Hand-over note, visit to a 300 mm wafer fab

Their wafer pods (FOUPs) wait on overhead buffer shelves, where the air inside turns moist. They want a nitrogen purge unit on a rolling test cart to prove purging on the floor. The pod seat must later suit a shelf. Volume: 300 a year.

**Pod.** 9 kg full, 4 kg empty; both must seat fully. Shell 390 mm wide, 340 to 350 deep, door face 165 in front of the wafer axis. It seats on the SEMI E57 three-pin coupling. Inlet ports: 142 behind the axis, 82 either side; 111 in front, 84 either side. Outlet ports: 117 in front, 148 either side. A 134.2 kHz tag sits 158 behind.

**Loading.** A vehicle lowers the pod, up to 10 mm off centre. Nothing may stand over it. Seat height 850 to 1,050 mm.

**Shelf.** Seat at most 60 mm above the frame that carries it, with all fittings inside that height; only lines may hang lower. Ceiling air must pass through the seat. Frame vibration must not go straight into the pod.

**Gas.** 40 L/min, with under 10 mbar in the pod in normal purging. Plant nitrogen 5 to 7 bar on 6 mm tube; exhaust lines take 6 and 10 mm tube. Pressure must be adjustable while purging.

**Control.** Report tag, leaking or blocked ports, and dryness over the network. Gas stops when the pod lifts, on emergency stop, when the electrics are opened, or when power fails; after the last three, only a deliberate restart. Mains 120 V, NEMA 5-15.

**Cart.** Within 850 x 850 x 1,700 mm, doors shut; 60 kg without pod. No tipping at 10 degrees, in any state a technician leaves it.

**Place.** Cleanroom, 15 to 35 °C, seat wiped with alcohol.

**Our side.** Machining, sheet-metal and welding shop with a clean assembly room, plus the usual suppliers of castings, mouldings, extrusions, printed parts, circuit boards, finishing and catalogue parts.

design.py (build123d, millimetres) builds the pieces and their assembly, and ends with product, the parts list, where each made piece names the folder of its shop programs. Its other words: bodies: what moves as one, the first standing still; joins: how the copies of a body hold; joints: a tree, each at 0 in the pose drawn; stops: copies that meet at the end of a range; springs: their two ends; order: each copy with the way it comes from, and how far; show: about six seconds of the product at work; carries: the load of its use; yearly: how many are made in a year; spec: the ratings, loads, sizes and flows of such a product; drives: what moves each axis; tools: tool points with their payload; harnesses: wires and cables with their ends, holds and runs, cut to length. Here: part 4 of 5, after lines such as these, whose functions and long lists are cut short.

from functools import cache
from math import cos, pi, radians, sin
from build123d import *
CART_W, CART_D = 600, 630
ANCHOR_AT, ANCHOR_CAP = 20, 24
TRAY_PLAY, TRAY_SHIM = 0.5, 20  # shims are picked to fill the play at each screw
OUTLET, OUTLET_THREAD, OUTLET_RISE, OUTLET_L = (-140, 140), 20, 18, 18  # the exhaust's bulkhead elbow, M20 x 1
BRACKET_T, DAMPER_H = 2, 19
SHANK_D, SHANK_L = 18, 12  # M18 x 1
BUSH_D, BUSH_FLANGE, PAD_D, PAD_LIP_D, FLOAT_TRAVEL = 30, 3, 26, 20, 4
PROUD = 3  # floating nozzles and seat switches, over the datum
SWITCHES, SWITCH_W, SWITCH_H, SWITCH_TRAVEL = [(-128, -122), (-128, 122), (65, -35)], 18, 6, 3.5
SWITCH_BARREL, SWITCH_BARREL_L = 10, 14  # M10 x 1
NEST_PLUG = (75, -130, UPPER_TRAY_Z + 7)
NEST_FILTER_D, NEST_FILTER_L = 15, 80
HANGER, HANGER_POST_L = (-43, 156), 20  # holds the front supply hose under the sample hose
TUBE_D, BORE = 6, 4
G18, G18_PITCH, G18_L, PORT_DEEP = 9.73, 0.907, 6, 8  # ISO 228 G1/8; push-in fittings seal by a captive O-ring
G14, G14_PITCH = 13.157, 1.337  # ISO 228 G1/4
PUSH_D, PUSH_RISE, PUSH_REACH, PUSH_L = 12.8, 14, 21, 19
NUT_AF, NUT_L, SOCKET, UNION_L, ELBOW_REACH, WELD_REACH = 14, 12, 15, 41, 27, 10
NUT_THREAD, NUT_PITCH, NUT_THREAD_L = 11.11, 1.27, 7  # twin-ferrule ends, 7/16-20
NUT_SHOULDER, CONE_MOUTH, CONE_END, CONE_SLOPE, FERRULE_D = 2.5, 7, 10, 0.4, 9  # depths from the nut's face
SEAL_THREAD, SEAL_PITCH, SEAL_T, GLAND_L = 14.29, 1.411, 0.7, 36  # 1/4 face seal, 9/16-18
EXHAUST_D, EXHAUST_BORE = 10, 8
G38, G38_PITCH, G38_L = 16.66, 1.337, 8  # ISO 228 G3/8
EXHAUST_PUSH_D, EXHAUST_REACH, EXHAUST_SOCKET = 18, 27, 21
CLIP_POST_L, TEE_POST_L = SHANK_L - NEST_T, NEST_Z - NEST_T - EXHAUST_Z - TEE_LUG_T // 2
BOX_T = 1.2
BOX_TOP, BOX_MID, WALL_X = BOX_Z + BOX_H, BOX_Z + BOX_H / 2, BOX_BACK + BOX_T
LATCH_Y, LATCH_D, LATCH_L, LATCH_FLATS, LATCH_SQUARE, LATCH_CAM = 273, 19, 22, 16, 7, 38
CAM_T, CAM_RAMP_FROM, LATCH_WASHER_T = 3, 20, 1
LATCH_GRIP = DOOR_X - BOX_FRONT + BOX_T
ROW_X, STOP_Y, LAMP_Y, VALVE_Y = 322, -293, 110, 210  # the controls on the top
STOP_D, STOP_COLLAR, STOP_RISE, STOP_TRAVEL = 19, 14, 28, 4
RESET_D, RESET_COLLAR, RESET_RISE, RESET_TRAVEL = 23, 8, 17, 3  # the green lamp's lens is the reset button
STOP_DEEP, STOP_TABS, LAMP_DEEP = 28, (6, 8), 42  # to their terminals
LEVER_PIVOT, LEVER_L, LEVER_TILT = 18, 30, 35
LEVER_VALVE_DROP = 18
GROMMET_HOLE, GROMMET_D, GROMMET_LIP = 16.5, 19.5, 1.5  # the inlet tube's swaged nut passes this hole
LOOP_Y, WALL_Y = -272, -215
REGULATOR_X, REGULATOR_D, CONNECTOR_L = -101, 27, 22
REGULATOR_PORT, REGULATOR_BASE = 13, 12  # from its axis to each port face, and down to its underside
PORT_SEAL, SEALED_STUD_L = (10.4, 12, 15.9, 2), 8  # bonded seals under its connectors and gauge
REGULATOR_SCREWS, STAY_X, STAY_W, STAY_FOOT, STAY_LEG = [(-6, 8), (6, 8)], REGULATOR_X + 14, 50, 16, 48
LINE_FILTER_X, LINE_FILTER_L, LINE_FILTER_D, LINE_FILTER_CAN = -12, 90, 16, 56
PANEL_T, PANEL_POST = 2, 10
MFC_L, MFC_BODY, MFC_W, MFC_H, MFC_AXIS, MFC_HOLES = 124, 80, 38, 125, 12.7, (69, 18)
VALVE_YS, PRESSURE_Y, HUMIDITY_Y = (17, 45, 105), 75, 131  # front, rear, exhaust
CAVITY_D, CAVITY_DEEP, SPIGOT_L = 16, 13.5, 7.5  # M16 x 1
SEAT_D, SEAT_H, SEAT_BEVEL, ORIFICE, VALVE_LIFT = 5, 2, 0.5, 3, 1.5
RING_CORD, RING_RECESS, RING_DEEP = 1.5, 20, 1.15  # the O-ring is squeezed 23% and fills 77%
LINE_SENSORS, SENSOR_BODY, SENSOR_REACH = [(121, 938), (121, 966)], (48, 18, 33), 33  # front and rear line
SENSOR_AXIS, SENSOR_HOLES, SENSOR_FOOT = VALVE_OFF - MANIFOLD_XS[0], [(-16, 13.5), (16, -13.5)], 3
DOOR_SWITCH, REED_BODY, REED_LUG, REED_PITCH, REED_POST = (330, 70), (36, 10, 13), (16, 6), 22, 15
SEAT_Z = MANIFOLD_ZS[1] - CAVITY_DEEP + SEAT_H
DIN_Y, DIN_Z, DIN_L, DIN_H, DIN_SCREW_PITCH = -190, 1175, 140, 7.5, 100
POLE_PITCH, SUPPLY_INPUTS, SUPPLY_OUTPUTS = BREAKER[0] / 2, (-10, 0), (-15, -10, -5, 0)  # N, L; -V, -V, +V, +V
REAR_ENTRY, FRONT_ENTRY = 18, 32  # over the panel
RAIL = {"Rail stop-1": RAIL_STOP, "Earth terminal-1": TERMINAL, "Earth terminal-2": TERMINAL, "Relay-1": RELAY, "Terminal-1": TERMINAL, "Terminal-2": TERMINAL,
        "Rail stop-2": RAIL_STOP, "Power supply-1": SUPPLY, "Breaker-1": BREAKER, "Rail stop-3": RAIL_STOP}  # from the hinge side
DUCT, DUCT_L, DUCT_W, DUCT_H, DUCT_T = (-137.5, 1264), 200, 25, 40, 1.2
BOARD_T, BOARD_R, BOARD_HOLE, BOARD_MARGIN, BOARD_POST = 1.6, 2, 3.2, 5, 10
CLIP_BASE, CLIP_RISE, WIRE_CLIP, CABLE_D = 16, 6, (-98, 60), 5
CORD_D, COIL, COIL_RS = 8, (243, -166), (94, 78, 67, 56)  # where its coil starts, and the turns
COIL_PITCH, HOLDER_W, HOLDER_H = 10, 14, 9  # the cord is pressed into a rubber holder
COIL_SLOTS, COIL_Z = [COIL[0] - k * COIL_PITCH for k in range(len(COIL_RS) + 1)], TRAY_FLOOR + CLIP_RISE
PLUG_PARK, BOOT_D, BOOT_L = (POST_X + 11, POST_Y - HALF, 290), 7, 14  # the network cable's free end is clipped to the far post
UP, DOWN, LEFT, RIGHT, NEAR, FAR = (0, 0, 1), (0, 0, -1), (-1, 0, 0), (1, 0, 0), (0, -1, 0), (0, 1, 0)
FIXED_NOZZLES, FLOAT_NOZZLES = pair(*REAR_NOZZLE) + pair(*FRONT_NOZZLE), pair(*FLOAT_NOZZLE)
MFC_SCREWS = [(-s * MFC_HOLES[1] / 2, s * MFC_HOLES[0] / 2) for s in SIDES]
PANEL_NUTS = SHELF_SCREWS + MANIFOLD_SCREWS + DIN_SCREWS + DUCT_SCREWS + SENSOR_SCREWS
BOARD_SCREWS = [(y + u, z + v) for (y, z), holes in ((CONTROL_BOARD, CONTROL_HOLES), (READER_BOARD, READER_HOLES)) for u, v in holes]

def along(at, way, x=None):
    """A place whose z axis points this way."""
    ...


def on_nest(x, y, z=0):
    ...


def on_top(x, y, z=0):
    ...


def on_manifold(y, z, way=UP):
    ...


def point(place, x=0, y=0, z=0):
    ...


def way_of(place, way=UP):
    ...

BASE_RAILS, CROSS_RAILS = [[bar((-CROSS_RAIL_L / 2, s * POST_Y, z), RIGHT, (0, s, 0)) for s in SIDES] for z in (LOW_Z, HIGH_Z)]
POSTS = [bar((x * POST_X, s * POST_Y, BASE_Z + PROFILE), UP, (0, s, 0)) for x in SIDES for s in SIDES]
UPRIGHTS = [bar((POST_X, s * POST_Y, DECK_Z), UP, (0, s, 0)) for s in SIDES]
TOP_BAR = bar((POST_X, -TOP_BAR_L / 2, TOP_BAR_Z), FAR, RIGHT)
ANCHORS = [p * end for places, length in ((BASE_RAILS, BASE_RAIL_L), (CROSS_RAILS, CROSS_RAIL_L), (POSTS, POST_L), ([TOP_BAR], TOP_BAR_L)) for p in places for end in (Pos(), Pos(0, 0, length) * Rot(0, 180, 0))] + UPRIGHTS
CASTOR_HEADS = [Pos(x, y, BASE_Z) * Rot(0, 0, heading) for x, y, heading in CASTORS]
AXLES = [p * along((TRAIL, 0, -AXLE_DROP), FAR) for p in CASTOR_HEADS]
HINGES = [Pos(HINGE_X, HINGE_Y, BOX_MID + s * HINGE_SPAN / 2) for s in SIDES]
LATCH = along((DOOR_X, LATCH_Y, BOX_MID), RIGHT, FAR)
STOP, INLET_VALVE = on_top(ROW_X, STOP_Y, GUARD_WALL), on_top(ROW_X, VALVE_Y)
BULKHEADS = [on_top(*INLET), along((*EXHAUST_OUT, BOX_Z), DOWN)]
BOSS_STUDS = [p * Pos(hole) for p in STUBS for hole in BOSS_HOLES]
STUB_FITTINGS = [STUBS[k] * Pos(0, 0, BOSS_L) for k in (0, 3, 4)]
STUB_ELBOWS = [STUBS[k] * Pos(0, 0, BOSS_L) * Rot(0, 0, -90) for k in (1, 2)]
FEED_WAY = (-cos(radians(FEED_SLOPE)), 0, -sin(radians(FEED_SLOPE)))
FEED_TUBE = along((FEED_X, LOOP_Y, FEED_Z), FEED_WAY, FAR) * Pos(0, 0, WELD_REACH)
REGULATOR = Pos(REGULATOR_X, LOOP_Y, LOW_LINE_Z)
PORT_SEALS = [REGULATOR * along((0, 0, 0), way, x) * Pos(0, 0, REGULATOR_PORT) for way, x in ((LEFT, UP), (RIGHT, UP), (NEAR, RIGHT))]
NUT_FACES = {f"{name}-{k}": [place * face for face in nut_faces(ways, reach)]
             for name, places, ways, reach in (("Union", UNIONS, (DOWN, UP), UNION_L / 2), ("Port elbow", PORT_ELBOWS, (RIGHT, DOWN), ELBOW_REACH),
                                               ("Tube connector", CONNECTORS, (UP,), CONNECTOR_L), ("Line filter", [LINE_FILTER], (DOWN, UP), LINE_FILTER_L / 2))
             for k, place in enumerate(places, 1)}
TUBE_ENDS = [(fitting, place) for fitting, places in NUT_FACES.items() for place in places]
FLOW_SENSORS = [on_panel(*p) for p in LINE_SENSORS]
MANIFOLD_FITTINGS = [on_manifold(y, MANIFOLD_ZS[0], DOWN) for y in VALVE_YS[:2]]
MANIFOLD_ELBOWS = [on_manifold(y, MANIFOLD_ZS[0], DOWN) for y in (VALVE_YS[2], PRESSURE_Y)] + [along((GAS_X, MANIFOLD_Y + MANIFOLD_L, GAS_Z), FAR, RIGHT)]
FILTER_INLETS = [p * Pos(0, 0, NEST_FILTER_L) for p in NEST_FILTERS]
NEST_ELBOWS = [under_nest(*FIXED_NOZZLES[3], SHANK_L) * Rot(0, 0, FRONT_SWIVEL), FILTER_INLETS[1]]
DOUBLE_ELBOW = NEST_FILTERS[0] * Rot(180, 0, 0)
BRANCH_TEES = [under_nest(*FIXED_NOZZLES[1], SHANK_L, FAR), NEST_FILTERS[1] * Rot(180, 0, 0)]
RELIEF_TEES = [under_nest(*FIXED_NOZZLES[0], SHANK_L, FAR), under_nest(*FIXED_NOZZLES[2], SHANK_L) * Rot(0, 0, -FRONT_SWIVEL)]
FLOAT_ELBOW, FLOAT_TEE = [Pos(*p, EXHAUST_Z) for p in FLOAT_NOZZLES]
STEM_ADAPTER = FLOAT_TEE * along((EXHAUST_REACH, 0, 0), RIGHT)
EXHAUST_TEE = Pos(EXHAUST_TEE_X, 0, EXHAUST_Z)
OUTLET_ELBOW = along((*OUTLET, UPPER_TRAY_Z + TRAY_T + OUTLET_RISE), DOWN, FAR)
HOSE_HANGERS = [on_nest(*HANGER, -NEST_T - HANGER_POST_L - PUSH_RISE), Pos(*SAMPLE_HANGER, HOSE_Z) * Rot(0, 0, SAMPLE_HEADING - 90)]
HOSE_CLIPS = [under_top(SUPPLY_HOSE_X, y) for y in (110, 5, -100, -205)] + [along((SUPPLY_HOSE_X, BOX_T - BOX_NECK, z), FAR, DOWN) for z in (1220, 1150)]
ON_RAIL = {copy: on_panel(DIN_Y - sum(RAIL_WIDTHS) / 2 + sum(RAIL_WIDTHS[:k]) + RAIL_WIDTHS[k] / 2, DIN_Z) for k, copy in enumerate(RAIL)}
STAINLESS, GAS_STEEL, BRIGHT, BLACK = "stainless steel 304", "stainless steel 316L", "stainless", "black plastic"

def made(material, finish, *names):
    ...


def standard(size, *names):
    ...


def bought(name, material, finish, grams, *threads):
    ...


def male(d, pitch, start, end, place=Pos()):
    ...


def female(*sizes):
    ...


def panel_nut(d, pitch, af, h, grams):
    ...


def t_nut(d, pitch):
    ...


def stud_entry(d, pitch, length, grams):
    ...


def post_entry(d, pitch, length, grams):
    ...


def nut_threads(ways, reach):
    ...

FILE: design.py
G18_MALE, SEALED_STUD = male(G18, G18_PITCH, 0, -G18_L), male(G18, G18_PITCH, 0, -SEALED_STUD_L)
ANCHOR_UNIT = "anchor connector for profile 40, slot 8, with cap"
CASTOR_UNIT = "swivel castor 65 x 36 polyurethane, stem M8 x 10, side brake, 60 kg"
SWITCH_UNIT = "plunger switch M10, 3.5 travel, closes at 0.4, 1 N, 24 V 0.1 A, with leads"
HINGE_UNIT = "butt hinge 40 x 40, die-cast zinc, black"
LATCH_UNIT = f"quarter-turn cam latch 19 x 22, slotted insert, cam {LATCH_CAM} with lead-in"
STOP_UNIT = "emergency stop button 16 mm, 19 mm head, twist release, 2 NC"
VALVE_UNIT = "toggle shut-off valve, angle pattern, panel M12, 6 mm push-in, 10 bar"
REGULATOR_UNIT = "miniature pressure regulator G1/8, 0.5 to 7 bar, oil-free"
SOLENOID_UNIT = "solenoid valve operator 2/2 normally closed, M16x1, 24 V 4 W, stroke 1.5, FKM seat disc"
RESET_UNIT = "lit push button 22 mm, momentary, 1 NO, green LED 24 V, screw terminals"
PORT_SEAL_UNIT = "bonded seal G 1/8, 10.4 x 15.9 x 2, stainless and FKM"
TRANSMITTER_SEAL_UNIT = "bonded seal G 1/4, 13.7 x 20.6 x 2, stainless and FKM"
PROBE_SEAL_UNIT = "bonded seal M12, 12.7 x 18 x 1.5, stainless and FKM"
PIECES = {
    **made("aluminium 6063-T6", "black anodised", "Side rail", "Base rail", "Cross rail", "Post", "Upright", "Top bar"),
    **made("steel DC01", "#343946 paint", "Lower tray"),
    **made("steel DC01", "#20232b paint", "Upper tray"),
    **made("structural steel S355", "#20232b paint", "Regulator bracket"),
    **made(STAINLESS, BRIGHT, "Saddle bracket", "Nest plate", "Nest rib", "Nest stringer", "Float spring", "Box shell", "Box top", "Box floor", "Door", "Door strip", "Door rib", "Hinge bar", "Hinge plate", "Top bracket", "Foot bracket"),
    **made("acetal (POM)", "#34353c plastic", "Near front guide", "Far front guide", "Near rear guide", "Far rear guide"),  # antistatic grade
    **made("stainless steel 316", BRIGHT, "Locating pin"),
    **made("PEEK ESD", "#4d515c plastic", "Fixed nozzle", "Float nozzle"),
    **made("rubber FKM", "black rubber", "Nozzle gasket", "Float pad"),
    **made(GAS_STEEL, BRIGHT, "Float bush", "Wall boss", "Short stub", "Long stub", "Feed tube", "Riser tube", "Link tube", "Tail tube", "Low tube", "Inlet tube", "Manifold"),
    **made("PC", "clear", "Stop guard"),
    **made("aluminium 5052-H32", "aluminium", "Panel", "Shelf"),
    **made("FR4", "green", "Control board", "Reader board"),
    **standard("ISO7380 M5x12", "Tray screw", "Box screw", "Bracket screw"),
    **standard("ISO7380 M4x12", "Door switch screw"),
    **standard("ISO7380 M4x8", "Top screw", "Foot screw", "Panel screw", "Shelf screw", "Device rail screw", "Duct screw", "Latch screw", "Flow sensor screw"),
    **standard("ISO7380 M3x6", "Board screw"),

    **standard("ISO4762 M4x8", "Damper screw", "Flow controller screw"),
    **standard("ISO4762 M4x12", "Guide screw"),
    **standard("ISO7089 M4", "Guide washer"),
    **standard("ISO4762 M4x40", "Manifold screw"),
    **standard("ISO4762 M3x8", "Clip screw", "Regulator screw"),
    **standard("ISO4762 M3x12", "Tee screw"),
    **standard("ISO10642 M4x12", "Hinge screw"),
    **standard("ISO7040 M6", "Pin nut"),
    **standard("ISO7089 M6", "Pin washer"),
    **standard("ISO4032 M4", "Earth nut"),
    **standard("ISO10511 M4", "Door magnet nut"),
    **standard("ISO10511 M3", "Antenna nut", "Drain nut", "Boss nut"),
    **standard("CLINCH M4", "Top nut", "Foot nut", "Panel nut"),  # those in stainless sheet are of the hardened type
    **standard("STUD M4x12", "Panel stud"),
    **standard("STUD M3x10", "Boss stud"),  # of the hardened type
    **standard(f"STANDOFF M3x{BOARD_POST}", "Board standoff"),
    "Anchor barrel": bought(ANCHOR_UNIT, "zinc die-cast", "black paint", 30, female(6, 1, ANCHOR_AT - 8, ANCHOR_AT + 8)),
    "Anchor bolt": bought(ANCHOR_UNIT, "zinc steel", "blackened steel", 11, male(6, 1, 8, ANCHOR_AT + 7)),
    "Tray shim": bought(f"slotted shim {TRAY_SHIM} x {TRAY_SHIM} x {TRAY_PLAY}, for M5, stainless", STAINLESS, BRIGHT, 1.3),
    "End cap": bought("end cap for profile 40 x 40", "pa6", BLACK, 4),
    "Castor slot nut": t_nut(8, 1.25), "Tray slot nut": t_nut(5, 0.8), "Saddle slot nut": t_nut(5, 0.8), "Box slot nut": t_nut(5, 0.8), "Bracket slot nut": t_nut(5, 0.8),
    "Castor head": bought(CASTOR_UNIT, "zinc steel", "zinc steel", 70, male(8, 1.25, 0, 10)),
    "Castor fork": bought(CASTOR_UNIT, "zinc steel", "zinc steel", 170),
    "Castor wheel": bought(CASTOR_UNIT, "pp", BLACK, 70),
    "Castor tyre": bought(CASTOR_UNIT, "polyurethane", "#64895a plastic", 50),
    "Castor pedal": bought(CASTOR_UNIT, "zinc steel", "zinc steel", 40),
    "Wall grommet": bought(f"rubber grommet for a {GROMMET_HOLE} mm hole, {GROMMET_HOLE} x {TUBE_D}, {BOX_T} mm panel", "rubber", "black rubber", 1.2),
    "Damper": bought("silicone gel vibration mount 29 x 19, M5 stud and M4 tapped plate, 2 to 5 kg", "silicone", "#a9b4bd plastic", 22, male(5, 0.8, 0, -12), female(4, 0.7, DAMPER_H, DAMPER_H - 7)),
    "Nozzle nut": panel_nut(SHANK_D, 1, 24, 4, 8), "Seat switch nut": panel_nut(SWITCH_BARREL, 1, 14, 3, 2), "Bulkhead nut": panel_nut(14, 1, 17, 2.5, 2),
    "Mains gland nut": panel_nut(16, 1.5, 19, 2.8, 3), "Signal gland nut": panel_nut(12, 1.5, 15, 2.8, 2),
    "Stop button nut": panel_nut(16, 1, 19, 2.5, 2), "Run lamp nut": panel_nut(22, 1.5, 27, 3, 6), "Outlet nut": panel_nut(OUTLET_THREAD, 1, 24, 4, 6),
    "Bush nut": bought("thin lock nut G3/8, hexagon 22, 5 thick", "brass", "nickel", 8, female(G38, G38_PITCH, 0, 5)),
    "Seat switch": bought(SWITCH_UNIT, "pbt", "#2c2e35 plastic", 6, male(SWITCH_BARREL, 1, 0, -SWITCH_BARREL_L)),
    "Seat switch plunger": bought(SWITCH_UNIT, "pom", BLACK, 0.5),
    "Antenna": bought("RFID ferrite stick antenna 134.2 kHz, 440 uH, potted, M8 socket", "pbt", BLACK, 55),
    "Filter clip": bought("pipe clip 15 mm, M3", "pa6", "white plastic", 1),
    "Hose hanger": bought("pipe clip 6 mm, M3", "pa6", "white plastic", 1),
    "Nest filter": bought("inline gas filter 0.01 um, 30 L/min, G1/8", "pp", "light grey plastic", 14, female(G18, G18_PITCH, 0, PORT_DEEP), female(G18, G18_PITCH, NEST_FILTER_L, NEST_FILTER_L - PORT_DEEP)),
    **{name: bought("push-in elbow G1/8, 6 mm tube, swivelling, clean grade, 10 bar", "pp", "white plastic", 13, G18_MALE) for name in ("Nest elbow", "Manifold elbow", "Stub elbow")},
    **{name: bought("push-in branch tee G1/8, 6 mm tube, swivelling, clean grade, 10 bar", "pp", "white plastic", 16, G18_MALE) for name in ("Branch tee", "Relief tee")},
    "Double elbow": bought("push-in double elbow G1/8, 6 mm tube, swivelling, clean grade, 10 bar", "pp", "white plastic", 22, G18_MALE),
    "Relief valve": bought("diaphragm check valve, 6 mm stem, opens at 5 kPa", "pp", "white plastic", 3),
    **{name: bought(f"push-in {kind} G3/8 female, 10 mm tube, swivelling, 10 bar", "pbt", BLACK, grams, female(G38, G38_PITCH, PUSH_RISE + G38_L, PUSH_RISE))
       for name, kind, grams in (("Float elbow", "elbow", 36), ("Float tee", "branch tee", 44))},
    "Stem adapter": bought("push-in adapter, 10 mm stem, 6 mm tube, 10 bar", "pbt", BLACK, 5),
    "Exhaust tee": bought("push-in union tee, 10 mm tube, 10 bar", "pbt", BLACK, 22),
    "Outlet elbow": bought("push-in bulkhead elbow M20x1, 10 mm tube, 10 bar", "pbt", BLACK, 35, male(OUTLET_THREAD, 1, OUTLET_RISE, OUTLET_RISE + OUTLET_L)),
    **{name: bought("push-in fitting G1/8, 6 mm tube, straight, stainless, 10 bar", "stainless steel 316", BRIGHT, 14, G18_MALE) for name in ("Stub fitting", "Manifold fitting", "Filter fitting")},
    "Bulkhead": bought("push-in bulkhead union M14x1, 6 mm tube, 10 bar", "pbt", BLACK, 12, male(14, 1, 0, -23)),
    "Door gasket": bought("self-adhesive EPDM foam gasket 9 x 3, semi-closed cells, 5 kPa when squeezed by a third", "foam", "black rubber", 9),
    "Box hinge leaf": bought(HINGE_UNIT, "zinc die-cast", "black paint", 29),
    "Door hinge leaf": bought(HINGE_UNIT, "zinc die-cast", "black paint", 26),
    "Latch barrel": bought(LATCH_UNIT, "zinc die-cast", "chrome", 22, male(LATCH_D, 1, 0, -LATCH_L)),
    "Latch spindle": bought(LATCH_UNIT, "zinc die-cast", "chrome", 16, female(4, 0.7, 0.3 - LATCH_GRIP - CAM_T, 8 - LATCH_GRIP)),
    "Latch cam": bought(LATCH_UNIT, "zinc steel", "zinc steel", 13),
    "Latch washer": bought("serrated lock washer 4.3 x 12 x 1, stainless", STAINLESS, BRIGHT, 0.8),
    "Latch nut": bought(LATCH_UNIT, "zinc steel", "zinc steel", 3, female(LATCH_D, 1, 0, 3)),
    "Stop button": bought(STOP_UNIT, "pa6", "#d9a920 plastic", 10, male(16, 1, 0, -12)),
    "Stop button head": bought(STOP_UNIT, "pa6", "#b01820 plastic", 4),
    "Run lamp": bought(RESET_UNIT, "pc", "#6fb487 plastic", 24, male(22, 1.5, 0, -27)),
    "Reset button": bought(RESET_UNIT, "pc", "#6fb487 plastic", 3),
    "Inlet valve": bought(VALVE_UNIT, "stainless steel 316", BRIGHT, 75, male(12, 1, 0, 9)),
    "Inlet lever": bought(VALVE_UNIT, "stainless steel 316", BRIGHT, 9),
    "Inlet valve nut": bought(VALVE_UNIT, "stainless steel 316", BRIGHT, 4, female(12, 1, 0, 4)),
    "Mains gland": bought("black nylon cable gland M16 x 1.5 for an 8 mm cord", "pa6", BLACK, 6, male(16, 1.5, 0, -7)),
    "Signal gland": bought("black nylon cable gland M12 x 1.5 for a 5 mm cable", "pa6", BLACK, 4, male(12, 1.5, 0, -7)),
    **{name: bought(f"self-adhesive clip 16 x 16 for a {d} mm line", "pa6", "white plastic", 0.7) for name, d in (("Hose clip", TUBE_D), ("Cable clip", CABLE_D), ("Earth clip", 3), ("Lead clip", 3), ("Wire clip", 2))},
    "Earth washer": bought("toothed lock washer 4.3 x 8, DIN 6798 A, stainless", STAINLESS, BRIGHT, 0.15),
    "Mains plug": bought("moulded mains plug NEMA 5-15P, 15 A", "pvc", BLACK, 32),
    "Cord holder": bought(f"self-adhesive cord holder, {len(COIL_SLOTS)} slots for {CORD_D} mm cord", "epdm", BLACK, 5),
    **{name: bought(f"self-adhesive clip 16 x 16 for a {d} mm line", "pa6", BLACK, 0.7) for name, d in (("Plug clip", BOOT_D), ("Cord clip", CORD_D))},
    "Network plug": bought("moulded network plug RJ45", "pc", BLACK, 4),
    "Door switch": bought("magnetic door interlock switch 36 x 26 x 13, closed within 5 mm, open beyond 15 mm, 24 V 0.4 A, with leads", "pbt", "#b01820 plastic", 14),
    "Door magnet": bought("coded actuator 36 x 26 x 13, side-acting", "pbt", "#b01820 plastic", 18),
    "Earth stud": stud_entry(4, 0.7, 12, 1.3), "Door magnet stud": stud_entry(4, 0.7, 12, 1.3), "Antenna stud": stud_entry(3, 0.5, 8, 0.5), "Drain stud": stud_entry(3, 0.5, 8, 0.5),
    "Panel post": post_entry(4, 0.7, PANEL_POST, 3), "Door switch post": post_entry(4, 0.7, REED_POST, 5),
    "Clip standoff": post_entry(3, 0.5, CLIP_POST_L, 2), "Tee standoff": post_entry(3, 0.5, TEE_POST_L, 4), "Hanger standoff": post_entry(3, 0.5, HANGER_POST_L, 4),
    "Port elbow": bought("twin-ferrule union elbow, 6 mm tube", "stainless steel 316", BRIGHT, 24, *nut_threads((RIGHT, DOWN), ELBOW_REACH)),
    "Union": bought("twin-ferrule union, 6 mm tube", "stainless steel 316", BRIGHT, 16, *nut_threads((UP, DOWN), UNION_L / 2)),
    "Tube connector": bought("twin-ferrule male connector G1/8, 6 mm tube", "stainless steel 316", BRIGHT, 15, SEALED_STUD, *nut_threads((UP,), CONNECTOR_L)),
    "Tube nut": bought("compression nut 7/16-20, 6 mm tube", "stainless steel 316", BRIGHT, 7, female(NUT_THREAD, NUT_PITCH, -NUT_L, -NUT_SHOULDER - 2)),
    "Ferrule pair": bought("front and back ferrule set, 6 mm tube", "stainless steel 316", BRIGHT, 1.4),
    "Weld elbow": bought("miniature butt-weld elbow, 6 x 1 tube", GAS_STEEL, BRIGHT, 5),
    "Line filter": bought("inline gas filter 3 nm, 50 slm, 6 mm twin-ferrule ends", "stainless steel 316", BRIGHT, 58, *nut_threads((UP, DOWN), LINE_FILTER_L / 2)),
    "Regulator": bought(REGULATOR_UNIT, "aluminium", "#e4e3dc paint", 50, *[female(G18, G18_PITCH, REGULATOR_PORT, REGULATOR_PORT - G18_L - 1, along((0, 0, 0), way)) for way in (LEFT, RIGHT, NEAR)],
                        *[female(3, 0.5, 0, 7, Pos(x, y, -REGULATOR_BASE)) for x, y in REGULATOR_SCREWS]),
    "Regulator knob": bought(REGULATOR_UNIT, "pom", "#aaa8a2 plastic", 5),
    "Gauge": bought("back-entry pressure gauge 26, 0 to 10 bar, G1/8", STAINLESS, "chrome", 20, SEALED_STUD),
    "Flow controller": bought("mass flow controller 1/4 face seal, 50 slm nitrogen, 38 wide, 24 V 5 W", "stainless steel 316", "grey paint", 880,
                              *[male(SEAL_THREAD, SEAL_PITCH, 60.5, 49, along((0, 0, MFC_AXIS), way)) for way in (LEFT, RIGHT)], *[female(4, 0.7, 0, 7, Pos(y, -x)) for x, y in MFC_SCREWS]),
    "Seal gasket": bought("metal seal gasket 1/4 face seal", "stainless steel 316", "silver", 0.5),
    "Seal gland": bought("face seal gland 1/4, tube 6, 36 long", GAS_STEEL, BRIGHT, 8),
    "Seal nut": bought("face seal female nut 1/4", "stainless steel 316", "silver", 25, female(SEAL_THREAD, SEAL_PITCH, -12.4, -1)),
    "Solenoid": bought(SOLENOID_UNIT, "stainless steel 430", BLACK, 85, male(CAVITY_D, 1, -RING_CORD, -SPIGOT_L)),
    "Solenoid plunger": bought(SOLENOID_UNIT, "stainless steel 430", BRIGHT, 12),
    "Flow sensor": bought("inline thermal flow sensor, 0 to 50 L/min nitrogen, 6 mm push-in, 10 bar, 24 V 0.8 W, output 1-5 V, with leads", "pbt", "light grey plastic", 35),
    "Pressure transmitter": bought("pressure transmitter G1/4, range 0 to 10 kPa, proof 100 kPa, 4-20 mA, M12", "stainless steel", BRIGHT, 64, male(G14, G14_PITCH, 0, -12)),
    "Humidity probe": bought("humidity probe M12x1, 0 to 100% RH, 24 V, 4-20 mA, M12", "stainless steel", BRIGHT, 40, male(12, 1, 0, -10)),
    "Valve O-ring": {"bought": f"ORING {CAVITY_D}x{RING_CORD}", "material": "rubber FKM", "finish": "black rubber"},
    "Port seal ring": bought(PORT_SEAL_UNIT, "stainless steel 316", BRIGHT, 1.3),
    "Port seal lip": bought(PORT_SEAL_UNIT, "rubber FKM", "black rubber", 0.1),
    "Transmitter seal ring": bought(TRANSMITTER_SEAL_UNIT, "stainless steel 316", BRIGHT, 2),
    "Transmitter seal lip": bought(TRANSMITTER_SEAL_UNIT, "rubber FKM", "black rubber", 0.2),
    "Probe seal ring": bought(PROBE_SEAL_UNIT, "stainless steel 316", BRIGHT, 1),
    "Probe seal lip": bought(PROBE_SEAL_UNIT, "rubber FKM", "black rubber", 0.1),
    "Device rail": bought(f"top-hat rail 35 x {DIN_H}, EN 60715, {DIN_L} long", "zinc steel", "zinc steel", 48),
    "Rail stop": bought("end clamp for 35 mm rail, 6 wide", "PA6-GF30 V0", "grey plastic", 6),
    "Earth terminal": bought("rail earth terminal 2.5 mm2, four conductors, metal foot bonded to the rail", "PA6-GF30 V0", "#7fae2c plastic", 16),
    "Terminal": bought("rail terminal 2.5 mm2, four conductors, 24 A", "PA6-GF30 V0", "light grey plastic", 13),
    "Breaker": bought("circuit breaker 2-pole C2 400 V", "PA6-GF30 V0", "light grey plastic", 135),
    "Relay": bought("safety relay 24 V 6 A, 6.8 wide, two force-guided contacts in series, monitored manual reset", "PA6-GF30 V0", "#d9a920 plastic", 69),
    "Power supply": bought("rail power supply 24 V 2.5 A 60 W, 100 to 240 V, class II, 52.5 wide", "PC V0", "#3c3f45 plastic", 175),
    "Duct": bought(f"slotted wiring duct {DUCT_W} x {DUCT_H}, {DUCT_L} long", "pvc", "grey plastic", 28),
    "Duct cover": bought(f"snap-on cover {DUCT_W} for wiring duct, {DUCT_L} long", "pvc", "grey plastic", 11),
}


def each(name, last, first=1):
    return [f"{name}-{k}" for k in range(first, last + 1)]


def some(name, *numbers):
    return [f"{name}-{k}" for k in numbers]


def joined(how, base, copies):
    return [[copy, base, how] for copy in copies]


def chained(how, copies):
    return [[a, b, how] for a, b in zip(copies, copies[1:])]


def end_numbers(fitting):
    """Of a fitting's nuts and ferrules."""
    return [k for k, (owner, _) in enumerate(TUBE_ENDS, 1) if owner == fitting]


RETURN_LINE = ["Low tube-1", "Weld elbow-1", "Riser tube-1", "Weld elbow-2", "Link tube-1", "Weld elbow-3", "Tail tube-1"]
FEED_LINE = ["Feed tube-1", "Weld elbow-4", "Link tube-2", "Weld elbow-5", "Tail tube-2"]
WALL_STUBS = each("Short stub", 3) + each("Long stub", 2)
GUIDES = ["Near front guide-1", "Far front guide-1", "Near rear guide-1", "Far rear guide-1"]
NEST_STUDS = [*each("Antenna stud", 2), "Drain stud-1", *each("Clip standoff", 3), "Tee standoff-1", "Hanger standoff-1"]
FLOAT_FITTINGS = ["Float elbow-1", "Float tee-1"]
SWAGED = {"Union-1": ["Inlet tube-1", "Tail tube-1"], "Union-2": ["Short stub-1", "Tail tube-2"], "Union-3": ["Feed tube-1"], "Union-4": ["Long stub-2"],
          **{f"Port elbow-{k}": [WALL_STUBS[k]] for k in (1, 2, 3)}, "Tube connector-2": ["Link tube-3"], "Line filter-1": ["Link tube-3", "Low tube-1"]}  # the other ends take hoses
PANEL_INSERTS = [*each("Panel nut", len(PANEL_NUTS)), *each("Board standoff", len(BOARD_SCREWS)), "Panel stud-1"]
JOINS = [
    *[[cap, rail, "press"] for cap, rail in zip(each("End cap", 10), 2 * each("Side rail", 4) + each("Upright", 2))],
    *[[f"{screw}-{k}", f"{thread}-{k}", "glue"] for k in range(1, 5)
      for screw, thread in (("Castor head", "Castor slot nut"), ("Damper", "Saddle slot nut"), ("Damper screw", "Damper"))],  # removable thread lock
    *[["Lower tray-1", rail, "rests"] for rail in each("Side rail", 2)],
    *joined("weld", "Nest plate-1", each("Nest rib", 3) + each("Nest stringer", 2)),  # laser stitch welds
    *[[rib, stringer, "weld"] for rib in each("Nest rib", 3) for stringer in each("Nest stringer", 2)],  # TIG fillets; each rib is dressed to fit
    *joined("weld", "Nest plate-1", NEST_STUDS),  # stud welds leave the top face closed
    *[[f"Nozzle gasket-{k}", f"Fixed nozzle-{k}", "snap"] for k in range(1, 5)], *[[f"Float pad-{k}", f"Float nozzle-{k}", "snap"] for k in (1, 2)],
    *[[f"Filter clip-{k}", f"Nest filter-{k}", "clamp"] for k in (1, 2)],
    *[[f"Relief valve-{k}", f"Relief tee-{k}", "press"] for k in (1, 2)], ["Stem adapter-1", "Float tee-1", "press"],  # the tee's collet and O-ring grip the stem
    *joined("weld", "Box shell-1", ["Box top-1", "Box floor-1"]),  # laser welds, polished over; the seams between the lips are closed too
    *[[stub, boss, "weld"] for stub, boss in zip(WALL_STUBS, each("Wall boss", 5))],  # orbital TIG, on the bench
    *joined("weld", "Box shell-1", ["Earth stud-1", *each("Panel post", 4)]), *joined("weld", "Box top-1", each("Door switch post", 2)),  # stud welds
    *joined("weld", "Door-1", ["Earth stud-2", *each("Door magnet stud", 2)]),  # stud welds
    *joined("press", "Box shell-1", each("Foot nut", 4) + each("Boss stud", len(BOSS_STUDS))),
    *joined("press", "Box top-1", each("Top nut", 4)),
    *joined("weld", "Door-1", [*each("Door strip", 2), *each("Door rib", 2), "Hinge bar-1"]), *joined("weld", "Hinge bar-1", each("Door rib", 2)),  # laser welds
    *joined("weld", "Hinge plate-1", ["Box shell-1", "Box top-1", "Box floor-1"]),  # laser welds
    *joined("press", "Panel-1", PANEL_INSERTS), ["Duct cover-1", "Duct-1", "snap"],
    *[["Door gasket-1", lip, "glue"] for lip in ("Box shell-1", "Box top-1", "Box floor-1")],
    *joined("glue", "Box top-1", each("Hose clip", 4) + each("Lead clip", 4)), *joined("glue", "Box shell-1", each("Hose clip", 6, 5) + each("Cable clip", 9, 8) + ["Lead clip-7"]),
    *joined("glue", "Panel-1", each("Cable clip", 7) + each("Lead clip", 6, 5)), *joined("glue", "Nest plate-1", each("Wire clip", 2)),
    ["Earth clip-1", "Box shell-1", "glue"], ["Earth clip-2", "Door-1", "glue"], ["Mains plug-1", "Lower tray-1", "rests"],
    ["Cord holder-1", "Lower tray-1", "glue"], ["Cord clip-1", "Post-3", "glue"], ["Cord clip-2", "Upright-1", "glue"],
    ["Plug clip-1", "Post-4", "glue"], ["Plug clip-1", "Network plug-1", "clamp"],
    *joined("clamp", "Device rail-1", each("Rail stop", 3)),
    *chained("weld", RETURN_LINE), *chained("weld", FEED_LINE), ["Seal gland-1", "Inlet tube-1", "weld"],  # orbital TIG
    ["Seal gland-2", "Manifold-1", "weld"],  # socket weld, TIG by hand
    *[[f"Ferrule pair-{k}", tube, "crimp"] for fitting, tubes in SWAGED.items() for k, tube in zip(end_numbers(fitting), tubes)],
]


# ---- What moves
def joint(name, kind, on, place, axis, **more):
    return {"name": name, "type": kind, "on": on, "moves": name, "at": point(place), "axis": list(axis), **more}


VALVES = ["front supply valve", "rear supply valve", "exhaust valve"]
BODIES = {
    "frame": ["Side rail-1"],
    "door": ["Door-1", *each("Door strip", 2), *each("Door rib", 2), *each("Door hinge leaf", 2), "Hinge bar-1", *each("Hinge screw", 8, 5), "Latch barrel-1", "Latch nut-1", "Earth stud-2", "Earth washer-2", "Earth nut-2", "Earth clip-2",
             "Door magnet-1", *each("Door magnet stud", 2), *each("Door magnet nut", 2)],
    "latch": ["Latch spindle-1", "Latch cam-1", "Latch washer-1", "Latch screw-1"], "stop button": ["Stop button head-1"], "reset button": ["Reset button-1"],
    "inlet lever": ["Inlet lever-1"], "regulator knob": ["Regulator knob-1"],
    **{valve: [f"Solenoid plunger-{k}"] for k, valve in enumerate(VALVES, 1)},
    **{f"float nozzle {k}": [f"Float nozzle-{k}", f"Float pad-{k}"] for k in (1, 2)},
    **{f"seat switch {k}": [f"Seat switch plunger-{k}"] for k in (1, 2, 3)},
    **{f"{body} {k}": [f"Castor {piece}-{k}" for piece in pieces] for k in range(1, 5) for body, *pieces in (("swivel", "fork"), ("wheel", "wheel", "tyre"), ("brake", "pedal"))},
}
JOINTS = [
    joint("door", "hinge", "frame", HINGES[0], DOWN, range=[0, 180], after={"latch": 90}),
    joint("latch", "hinge", "door", LATCH, LEFT, range=[0, 90], holds_by=["Latch barrel-1", "Latch spindle-1"]),
    joint("stop button", "slide", "frame", STOP, DOWN, range=[0, STOP_TRAVEL], holds_by=["Stop button-1", "Stop button head-1"]),
    joint("reset button", "slide", "frame", on_top(ROW_X, LAMP_Y), DOWN, range=[0, RESET_TRAVEL], holds_by=["Run lamp-1", "Reset button-1"]),  # its own spring returns it
    joint("inlet lever", "hinge", "frame", INLET_VALVE * Pos(0, 0, LEVER_PIVOT), FAR, range=[-LEVER_TILT, 90 - LEVER_TILT], holds_by=["Inlet valve-1", "Inlet lever-1"]),
    joint("regulator knob", "hinge", "frame", REGULATOR * Pos(0, 0, 20), UP, range=[-900, 900], holds_by=["Regulator-1", "Regulator knob-1"]),
    *[joint(valve, "slide", "frame", on_manifold(y, SEAT_Z), UP, range=[0, VALVE_LIFT]) for valve, y in zip(VALVES, VALVE_YS)],
    *[joint(f"float nozzle {k}", "slide", "frame", on_nest(*p), DOWN, range=[0, FLOAT_TRAVEL]) for k, p in enumerate(FLOAT_NOZZLES, 1)],
    *[joint(f"seat switch {k}", "slide", "frame", on_nest(*p), DOWN, range=[0, SWITCH_TRAVEL], holds_by=[f"Seat switch-{k}", f"Seat switch plunger-{k}"])
      for k, p in enumerate(SWITCHES, 1)],  # it doesn't stay set: the switch's own spring returns it
    *[joint(f"swivel {k}", "hinge", "frame", p, UP) for k, p in enumerate(CASTOR_HEADS, 1)],
    *[joint(f"wheel {k}", "hinge", f"swivel {k}", p, way_of(p)) for k, p in enumerate(AXLES, 1)],
    *[joint(f"brake {k}", "hinge", f"swivel {k}", p, way_of(p), range=[0, 15], holds_by=[f"Castor fork-{k}", f"Castor pedal-{k}"]) for k, p in enumerate(AXLES, 1)],
]


def pod(seated):
    return {**{f"float nozzle {k}": seated * PROUD for k in (1, 2)}, **{f"seat switch {k}": seated * PROUD for k in (1, 2, 3)}}


SHOW = [
    {"move": {"inlet lever": 90 - LEVER_TILT, "regulator knob": 360, **{f"brake {k}": 15 for k in range(1, 5)}}, "seconds": 0.6},
    {"move": {"reset button": RESET_TRAVEL}, "seconds": 0.1},
    {"move": {"reset button": 0, **pod(1)}, "seconds": 0.5},
    {"move": {valve: VALVE_LIFT for valve in VALVES}, "seconds": 0.2},
    {"light": True, "seconds": 0.8},
    {"move": {valve: 0 for valve in VALVES}, "seconds": 0.2},
    {"move": pod(0), "seconds": 0.4},
    {"move": {"stop button": STOP_TRAVEL, "latch": 90}, "seconds": 0.4},
    {"move": {"door": 150}, "seconds": 1.6},
    {"move": {"door": 0}, "seconds": 1.4},
    {"move": {"stop button": 0, "latch": 0}, "seconds": 0.3},
]


# ---- Order of assembly
def put(copies, way=None, travel=40):
    return {"put": [copies] if isinstance(copies, str) else copies, **({"from": list(way), "travel": travel} if way else {})}


def led(copies, *moves):
    return {**put(copies), "path": [list(move) for move in moves]}


def group(name, *steps):
    return {"group": name, "steps": list(steps)}


def fitted_bar(copy, place, anchors, nuts, way, travel, riders=()):
    """A profile gets its slot nuts and anchors, then any riders on its own slots, and is slid into the slots of its neighbours."""
    steps = [put(copy), *([put(nuts, way_of(place), CART_D)] if nuts else [])]
    for k in anchors:
        steps += [put(f"Anchor barrel-{k}", way_of(place, NEAR)), put(f"Anchor bolt-{k}", way_of(ANCHORS[k - 1], DOWN))]
    return [group(copy.lower(), *steps, *riders), put("@" + copy.lower(), way, travel)]


def made_up(fitting, way):
    """A fitting gets its ferrules and nuts finger tight, and goes on whole."""
    steps = [put(f"{name}-{k}", way_of(face), 20) for k, face in zip(end_numbers(fitting), NUT_FACES[fitting]) for name in ("Ferrule pair", "Tube nut")]
    return [group(fitting.lower(), put(fitting), *steps), put("@" + fitting.lower(), way)]


OUTWARD = {1: NEAR, 2: FAR, 3: NEAR, 4: FAR}
CART_STEPS = [
    put(each("Side rail", 2)),
    *[s for k in (1, 2) for s in fitted_bar(f"Base rail-{k}", BASE_RAILS[k - 1], (2 * k - 1, 2 * k), some("Castor slot nut", 2 * k - 1, 2 * k), OUTWARD[k], 60,
                                            fitted_bar(f"Post-{k + 2}", POSTS[k + 1], (2 * k + 11, 2 * k + 12), [], RIGHT, 60))],  # the side rail then closes the slot's end
    put("Lower tray-1", UP, 60),
    *[s for k in (1, 2) for s in fitted_bar(f"Post-{k}", POSTS[k - 1], (2 * k + 7, 2 * k + 8), [], OUTWARD[k], 60)],
    put(each("Side rail", 4, 3), NEAR, CART_D + 20), put(each("Tray slot nut", 4), NEAR, CART_D),
    *[s for k, more in ((1, ["Bracket slot nut-1"]), (2, []))
      for s in fitted_bar(f"Cross rail-{k}", CROSS_RAILS[k - 1], (2 * k + 3, 2 * k + 4), [*some("Saddle slot nut", k, k + 2), f"Box slot nut-{k}", *more], OUTWARD[k], 60)],
    group("upper tray", put("Upper tray-1"), put("Signal gland-4", DOWN), put(["Signal gland nut-4", "Outlet elbow-1"], UP), put("Outlet nut-1", DOWN)), put("@upper tray", UP, 60),
    put(each("Tray shim", 4), UP), put(each("Tray screw", 2), RIGHT, 20), put(each("Tray screw", 4, 3), LEFT, 20),
    *[s for k in (1, 2) for s in fitted_bar(f"Upright-{k}", UPRIGHTS[k - 1], (18 + k,), [f"Box slot nut-{k + 2}"], OUTWARD[k], 60)],
    *fitted_bar("Top bar-1", TOP_BAR, (17, 18), [], UP, 60),
    put(each("End cap", 4), NEAR), put(each("End cap", 8, 5), FAR), put(each("End cap", 10, 9), UP),
    *[put([f"Castor {piece}-{k}" for piece in ("head", "fork", "wheel", "tyre", "pedal")], DOWN) for k in range(1, 5)],
]
PANEL_STEPS = [
    put("Panel-1"), put(PANEL_INSERTS, LEFT),
    group("manifold", put("Seal gland-2"), put("Seal nut-2", FAR, 60), put("Manifold-1", FAR),
          put(each("Valve O-ring", 3), UP), *[put([f"{sensor} seal ring-1", f"{sensor} seal lip-1"], UP) for sensor in ("Transmitter", "Probe")],
          *[put([f"Solenoid-{k}", f"Solenoid plunger-{k}"], UP, 70) for k in (1, 2, 3)], put(["Pressure transmitter-1", "Humidity probe-1"], UP, 70),
          put(each("Manifold fitting", 2) + each("Manifold elbow", 2), DOWN), put("Manifold elbow-3", FAR)),
    put("@manifold", RIGHT), put(each("Manifold screw", 2), RIGHT, 60), put("Seal gasket-2", NEAR),
    group("flow controller", put("Shelf-1"), put("Flow controller-1", UP), put(each("Flow controller screw", 2), DOWN)),
    led("@flow controller", (0, -15, 0), (100, 0, 0)), put(each("Shelf screw", 2), RIGHT, 60), put("Seal gasket-1", NEAR),
    group("inlet line", put("Seal gland-1"), put("Seal nut-1", NEAR, 60), put("Inlet tube-1", NEAR)), put("@inlet line", NEAR, 130),
    put(["Device rail-1", "Duct-1", "Earth washer-3"], RIGHT, 60), put([*each("Device rail screw", 2), *each("Duct screw", 2), "Earth nut-3"], RIGHT, 100),
    *[put(device, NEAR, DIN_L + 60) for device in reversed(RAIL)],  # each also snaps on and off from the front
    put(each("Flow sensor", 2), RIGHT, 60), put(each("Flow sensor screw", 4), RIGHT, 60),
    put(["Control board-1", "Reader board-1"], RIGHT, 100), put(each("Board screw", len(BOARD_SCREWS)) + each("Cable clip", 7) + each("Lead clip", 6, 5), RIGHT, 100), put("Duct cover-1", RIGHT),
]
BOX_STEPS = [
    put("Box shell-1"), put(each("Boss stud", len(BOSS_STUDS)), LEFT), put(["Hinge plate-1", *each("Foot nut", 2)], FAR), put(each("Foot nut", 4, 3), NEAR),
    put([*each("Panel post", 4), "Earth stud-1"], RIGHT, 200), put("Box floor-1", DOWN),
    group("box top", put("Box top-1"), put(each("Top nut", 4) + each("Door switch post", 2), DOWN)), put("@box top", UP),
    *[step for k, stub in enumerate(WALL_STUBS, 1)  # the clean gas ports go into the welded and polished box
      for step in (group(f"wall port {k}", put(f"Wall boss-{k}"), put(stub, LEFT)), put(f"@wall port {k}", RIGHT, 200))],
    put(each("Boss nut", len(BOSS_STUDS)), RIGHT, 150), put([*each("Stub fitting", 3), *each("Stub elbow", 2), "Wall grommet-1"], RIGHT, 150),
    group("panel", *PANEL_STEPS), put("@panel", RIGHT, 200), put(each("Panel screw", 4) + ["Earth washer-1", "Earth clip-1"], RIGHT, 150), put("Earth nut-1", RIGHT, 60),  # earth and drain nuts go on for good after their lugs
    put([*each("Signal gland", 3), "Bulkhead-2"], DOWN), led([*each("Signal gland nut", 3), "Bulkhead nut-2"], (0, 0, 30), (130, 0, 0)),
    led(each("Hose clip", 4) + each("Lead clip", 4), (0, 0, -20), (100, 0, 0)), put(each("Hose clip", 6, 5) + each("Cable clip", 9, 8), RIGHT, 100),
    led("Lead clip-7", (10, 0, 0), (0, 20, 0), (80, 0, 0)), put("Door switch-1", DOWN), put(each("Door switch screw", 2), DOWN),
    put(["Stop guard-1", "Mains gland-1", "Bulkhead-1"], UP, 60), put(["Run lamp-1", "Reset button-1"], UP, 60), put(["Stop button-1", "Stop button head-1"], UP, 80),
    led(["Stop button nut-1", "Run lamp nut-1", "Mains gland nut-1", "Bulkhead nut-1"], (0, 0, -50), (0, 20, 0), (80, 0, 0)),
    put("Inlet valve-1", DOWN), put("Inlet valve nut-1", UP), put("Inlet lever-1", UP), put("Door gasket-1", RIGHT),
]
NEST_STEPS = [
    put("Nest plate-1"), put(NEST_STUDS, DOWN), put(each("Nest stringer", 2), DOWN), put(each("Nest rib", 3), DOWN),
    put(each("Locating pin", 3), UP), put(each("Pin washer", 3), DOWN), put(each("Pin nut", 3), DOWN),
    put(each("Fixed nozzle", 4) + each("Float bush", 2), UP), put(each("Nozzle nut", 4) + each("Bush nut", 2), DOWN),
    *[put([f"Seat switch-{k}", f"Seat switch plunger-{k}"], UP) for k in (1, 2, 3)], put(each("Seat switch nut", 3), DOWN),
    put(GUIDES, UP), put(each("Guide washer", 12), DOWN), put(each("Guide screw", 12), DOWN), put("Antenna-1", DOWN), put([*each("Antenna nut", 2), "Drain nut-1"], DOWN),
    put(each("Float nozzle", 2), DOWN), put(each("Float spring", 2), DOWN), put(FLOAT_FITTINGS, DOWN), put("Stem adapter-1", RIGHT, 25),
    put(each("Nozzle gasket", 4) + each("Float pad", 2), UP),
    put([*each("Relief tee", 2), "Nest elbow-1", "Branch tee-1"], DOWN), *[put(f"Relief valve-{k}", way_of(p, LEFT), SOCKET + 1) for k, p in enumerate(RELIEF_TEES, 1)],
    put(each("Filter clip", 2) + each("Hose hanger", 2), DOWN), put(each("Clip screw", 4), DOWN),
    group("rear filter", put("Nest filter-1"), put("Double elbow-1", NEAR)), put("@rear filter", NEAR, 60), put("Filter fitting-1", FAR, 15),
    group("front filter", put("Nest filter-2"), put("Branch tee-2", LEFT)), put("@front filter", LEFT, 70), put("Nest elbow-2", RIGHT, 20),
    put("Exhaust tee-1", DOWN), put(["Tee screw-1", *each("Wire clip", 2)], DOWN),
]
ORDER = [
    *CART_STEPS,
    group("box", *BOX_STEPS), led("@box", (0, 0, 25), (200, 0, 0)),
    put(each("Foot bracket", 2), UP, 60), put(each("Foot screw", 2), NEAR, 60), put(each("Foot screw", 4, 3), FAR, 60), put(each("Box screw", 2), UP, 60),
    put(each("Top bracket", 2), LEFT, 80), put(each("Top screw", 4), UP), put("Box screw-3", FAR), put("Box screw-4", NEAR),
    group("door", put("Door-1"), put("Hinge bar-1", FAR), put([*each("Door strip", 2), *each("Door rib", 2)], LEFT), put(["Earth stud-2", *each("Door magnet stud", 2)], LEFT),
          put(["Latch barrel-1", "Latch spindle-1"], RIGHT), put(["Latch nut-1", "Earth washer-2", "Earth clip-2", "Door magnet-1"], LEFT), put(["Latch cam-1", "Earth nut-2", *each("Door magnet nut", 2)], LEFT), put("Latch washer-1", LEFT), put("Latch screw-1", LEFT)),
    led("@door", (0, -13, 0), (60, 0, 0)), *[put([f"Box hinge leaf-{k}", f"Door hinge leaf-{k}"], NEAR) for k in (1, 2)], put(each("Hinge screw", 8), NEAR),
    *[step for fitting in each("Port elbow", 3) + some("Union", 1, 2, 4) for step in made_up(fitting, LEFT)],
    group("return line", put(RETURN_LINE[0]), *[put(copy, way) for copy, way in zip(RETURN_LINE[1:], (RIGHT, UP, UP, FAR, FAR, RIGHT))],
          *made_up("Line filter-1", LEFT), put("Link tube-3", LEFT),
          group("regulator", put(["Regulator-1", "Regulator knob-1"]), *[put([f"Port seal ring-{k}", f"Port seal lip-{k}"], way_of(p)) for k, p in enumerate(PORT_SEALS, 1)],
                *made_up("Tube connector-1", LEFT), *made_up("Tube connector-2", RIGHT), put("Gauge-1", NEAR),
                put("Regulator bracket-1", DOWN), put(each("Regulator screw", 2), DOWN)), put("@regulator", LEFT)),
    led("@return line", (-20, 0, 0), (0, 0, 60)), put("Bracket screw-1", FAR),
    *[led(some("Saddle bracket", k, k + 2), (0, 0, 5), Vector(OUTWARD[k]) * 60) for k in (1, 2)], put(each("Damper", 4), UP),
    group("nest", *NEST_STEPS), led("@nest", (0, 0, 1), (0, 45, 0), (0, 0, 250)), put(each("Damper screw", 4), UP),
    group("feed line", put(FEED_LINE[0]), *[put(copy, way) for copy, way in zip(FEED_LINE[1:], (way_of(FEED_TUBE, DOWN), FAR, FAR, RIGHT))], *made_up("Union-3", FEED_WAY)),
    put("@feed line", LEFT), put(["Cord holder-1", "Mains plug-1"], UP), put(["Cord clip-1", "Plug clip-1"], NEAR), put("Cord clip-2", RIGHT), put("Network plug-1", UP),
]


# ---- Hoses and cables
def end(copy, by, place, reach=0, way=UP):
    return {"on": copy, "by": by, "at": point(place, *(Vector(way) * reach)), "out": way_of(place, way)}


def mouth(name, places, k, way=RIGHT, reach=PUSH_REACH):
    rise = {**dict.fromkeys(("Nest elbow", "Manifold elbow", "Stub elbow", "Double elbow", "Branch tee", "Relief tee"), PUSH_RISE), "Flow sensor": SENSOR_AXIS, "Inlet valve": -LEVER_VALVE_DROP}.get(name, 0)
    return end(f"{name}-{k}", "fitting", places[k - 1] * Pos(0, 0, rise), reach, way)


def clips(name, places, *numbers):
    return {f"clip{k}": {"by": f"{name}-{k}", "at": point(places[k - 1], z=CLIP_RISE), "along": way_of(places[k - 1], RIGHT)} for k in numbers}


def gland(copy, place, name="gland"):
    return {name: {"by": copy, "at": point(place, z=7), "along": way_of(place, DOWN)}}


def run(*steps, **how):
    return {"via": [list(step) if isinstance(step, tuple) else step for step in steps], **how}


def hose(name, start, finish, *steps, kind="white PFA hose 6x4", d=TUBE_D, holds=None):
    return {"name": name, "ends": {"a": start, "b": finish}, "holds": holds or {}, "runs": [run("a", *steps, "b")], "cables": [{"kind": kind, "d": d, "from": "a", "to": "b"}]}


def stub_mouth(k):
    return mouth("Stub fitting", STUB_FITTINGS, k, UP, PUSH_L)


def nut_mouth(fitting):
    return end(f"Tube nut-{end_numbers(fitting)[-1]}", "fitting", NUT_FACES[fitting][-1])


def sensor_mouth(k, way):
    return mouth("Flow sensor", FLOW_SENSORS, k, way, SENSOR_REACH)


def manifold_mouth(k):
    return mouth("Manifold elbow", MANIFOLD_ELBOWS, k)


def exhaust_mouth(copy, place, way=LEFT):
    return end(copy, "fitting", place, EXHAUST_REACH, way)


def hanger(k):
    return {"hanger": {"by": f"Hose hanger-{k}", "at": point(HOSE_HANGERS[k - 1]), "along": way_of(HOSE_HANGERS[k - 1], NEAR)}}

# Nitrogen, to 7 bar: inlet valve, outer loop with regulator and filter, flow controller, two supply valves, flow sensors, filters, four fixed nozzles.
# The transmitter reads the rear nozzles' pressure, to 0.5 mbar: it is too low at an open seat, and too high at a blocked port.
# Only against a blocked pod does each line's relief valve open, at 50 mbar; the four bellows then lift with less than 8 N.
# Exhaust: two floating nozzles, and an 8 mm bore without a valve to the outlet under the upper tray, which takes the plant's exhaust line.
# The pod has 3 mbar at 30 L/min, 34 N on its door, and 8 mbar at 50 L/min. A tenth of the flow passes humidity probe and exhaust valve, to the outlet in the box's floor.
BOX_HOSES = [
    hose("Inlet hose", mouth("Bulkhead", BULKHEADS, 1, DOWN, 26), mouth("Inlet valve", [INLET_VALVE], 1, DOWN), 110, (317, 236, 1228)),
    hose("Feed hose", mouth("Inlet valve", [INLET_VALVE], 1, LEFT), stub_mouth(1), 125, (270, 178, 1285), "clip1", 106, "clip2", 106, "clip3", 106, "clip4", 110, (288, -250, 1272),
         "clip5", 70, "clip6", 140, (300, -240, 1075), holds=clips("Hose clip", HOSE_CLIPS, *range(1, 7))),
    hose("Front line hose", sensor_mouth(1, RIGHT), mouth("Stub elbow", STUB_ELBOWS, 1), 162, (255, 205, 975)),
    hose("Rear line hose", sensor_mouth(2, RIGHT), mouth("Stub elbow", STUB_ELBOWS, 2), 82),
    hose("Vent hose", manifold_mouth(1), mouth("Bulkhead", BULKHEADS, 2, DOWN, 26), 115, (312, 116, 980)),
    hose("Transmitter hose", manifold_mouth(2), stub_mouth(3), 205, (298, 108, 975), (296, 205, 948)),
    hose("Probe hose", manifold_mouth(3), stub_mouth(2), 140, (312, 212, 1010)),
]
PANEL_HOSES = [hose(name, mouth("Manifold fitting", MANIFOLD_FITTINGS, k, UP, PUSH_L), sensor_mouth(k, LEFT), length) for k, name, length in ((1, "Front valve hose", 94), (2, "Rear valve hose", 50))]
EXHAUST_HOSE = {"kind": "black PU hose 10x8", "d": EXHAUST_D}
OUTER_HOSES = [
    hose("Loop hose", nut_mouth("Union-3"), nut_mouth("Tube connector-1"), 196, (-222, LOOP_Y, 975), (-235, LOOP_Y, 935), (-205, LOOP_Y, 917), kind="black PU hose 6x4"),  # with a support sleeve in each end
    hose("Front supply hose", nut_mouth("Port elbow-1"), mouth("Nest elbow", NEST_ELBOWS, 2), 372, (186, 214, 981), (174, 212, 935), (130, 214, 897), (20, 224, 890), (-32, 205, 897), "hanger", 136,
         holds=hanger(1)),
    hose("Rear supply hose", nut_mouth("Port elbow-2"), mouth("Filter fitting", FILTER_INLETS, 1, UP, PUSH_L), 280, (186, 195, 952), (150, 185, 914), (90, 165, 900), (30, 160, 903)),
    hose("Sample hose", nut_mouth("Port elbow-3"), end("Stem adapter-1", "fitting", STEM_ADAPTER, PUSH_REACH), 265, (125, 244, 925), (70, 215, 909), "hanger", 76, holds=hanger(2)),
    hose("Sense hose", nut_mouth("Union-4"), mouth("Branch tee", BRANCH_TEES, 1), 175, (102, 215, 928), (80, 160, 912)),
]
TRAY_HOSES = [  # goes into its tee while the nest is held off the dampers
    hose("Outlet hose", exhaust_mouth("Outlet elbow-1", OUTLET_ELBOW), exhaust_mouth("Exhaust tee-1", EXHAUST_TEE, RIGHT), 172, (-150, 30, 880), **EXHAUST_HOSE),
]
NEST_HOSES = [  # while they go in, the fittings swivel, the filters slide in their clips, and the exhaust tee is loose
    hose("Far rear nozzle hose", mouth("Double elbow", [DOUBLE_ELBOW], 1), mouth("Branch tee", BRANCH_TEES, 1, LEFT), 73),
    hose("Near rear nozzle hose", mouth("Double elbow", [DOUBLE_ELBOW * Pos(0, 0, PUSH_RISE)], 1), mouth("Relief tee", RELIEF_TEES, 1), 100),
    hose("Near front nozzle hose", mouth("Branch tee", BRANCH_TEES, 2, LEFT), mouth("Relief tee", RELIEF_TEES, 2), 48),
    hose("Far front nozzle hose", mouth("Branch tee", BRANCH_TEES, 2), mouth("Nest elbow", NEST_ELBOWS, 1), 48),
    hose("Near float hose", exhaust_mouth("Float elbow-1", FLOAT_ELBOW), exhaust_mouth("Exhaust tee-1", EXHAUST_TEE, NEAR), 150, **EXHAUST_HOSE),
    hose("Far float hose", exhaust_mouth("Float tee-1", FLOAT_TEE), exhaust_mouth("Exhaust tee-1", EXHAUST_TEE, FAR), 150, **EXHAUST_HOSE),
]


def socket(copy, by, at, out, row=FAR, **more):
    return {"on": copy, "by": by, "at": list(at), "out": list(out), "row": list(row), **more}


def header(ref, board="Control board-1", **more):
    return {"board": board, "ref": ref, **more}


def clamp(copy, way, out, along_rail=0, **more):
    """Ferrules in the top or bottom of a device on the rail."""
    return socket(copy, "ferrule", point(ON_RAIL[copy], along_rail, way[2] * RAIL[copy][1] / 2, out), way, **more)


def supply_output(k):
    return clamp("Power supply-1", UP, REAR_ENTRY, SUPPLY_OUTPUTS[k])


def lug(copy, place, out, thread=4):
    return socket(copy, f"ring M{thread}", point(place), out, way_of(place))


def lamp_terminals(side):
    """side: -1 the lamp's pair, 1 the reset contact's."""
    return socket("Run lamp-1", "ferrule", (ROW_X + side * 4.5, LAMP_Y, BOX_TOP - LAMP_DEEP), DOWN, pitch=9)


def nest_plug(out, mates):
    """One half of the pair that lets the nest be lifted off."""
    return socket("Upper tray-1", "JST SM 7", NEST_PLUG, out, mates=mates)


def loose(at, way, **more):
    return {"at": list(at), "along": list(way), **more}


def leads(name, start, finish, wires, *steps, holds=None, **how):
    return {"name": name, "ends": {"a": start, "b": finish}, "holds": holds or {}, "runs": [run("a", *steps, "b", **how)],
            "wires": [[net, f"a.{k}", f"b.{k}", *rest] for k, (net, *rest) in enumerate(wires, 1)]}


def cores(wires, pins=None):
    """pins: those at its start, where they don't count from 1."""
    return [[net, str(pins[k] if pins else k + 1), str(k + 1), *rest] for k, (net, *rest) in enumerate(wires)]


def cable(name, start, finish, kind, d, wires, *steps, holds=None, pins=None):
    return {"name": name, "ends": {"a": start, "b": finish}, "holds": holds or {}, "runs": [run("a", *steps, "b")],
            "cables": [{"kind": kind, "d": d, "from": "a", "to": "b", **({"cores": cores(wires, pins)} if wires else {})}]}


def coil():
    """The spare cord on the lower tray: one turn from each slot of its holder to the next."""
    steps = []
    for k, r in enumerate(COIL_RS):
        middle = COIL_SLOTS[k] - COIL_PITCH / 2 - r
        steps += [round(2 * pi * r), *[(middle + r * cos(radians(a)), COIL[1] + r * sin(radians(a)), COIL_Z) for a in range(45, 360, 45)], f"slot{k + 2}"]
    return steps


# Mains, 100 to 240 V, 0.7 A: plug, cord, two-pole breaker C2 as isolator, and the supply's underside.
# Earth: cord to the two earth terminals, which the rail joins; from them a wire each to shell, door, panel and 0 V.
# +24V, 2.5 A from the supply's top: Terminal-1, and from it the safety relay, 0.05 A. 0 V: Terminal-2.
# The relay's loop, S11 to S12, runs through both contacts of the stop button and the door switch. Once it has dropped, only the green button, on S34, sets it again.
# V24, fused 0.75 A on the control board: its logic 0.1 A, reader 0.1 A, and as V24F, fused 0.2 A, two transmitters, two flow sensors and the lamp, 0.14 A.
# +24VS, behind the relay's contacts, fused 1.1 A as V24S: three valves of 0.17 A on low-side switches, and the flow controller, 0.2 A.
# Inputs: three seat switches; pressure and humidity, 4 to 20 mA; whole flow, 0 to 5 V; each line's flow, 1 to 5 V; tag, by RS-485. Outputs: set flow, run lamp, network.
EARTH, PLUS, MINUS, SWITCHED = [("PE", "1.5 mm2 green-yellow")], "0.75 mm2 red", "0.75 mm2 blue", "0.75 mm2 violet"
MAINS = [("L", "black", 0.7), ("N", "white", 0.7), ("PE", "green-yellow", 0)]
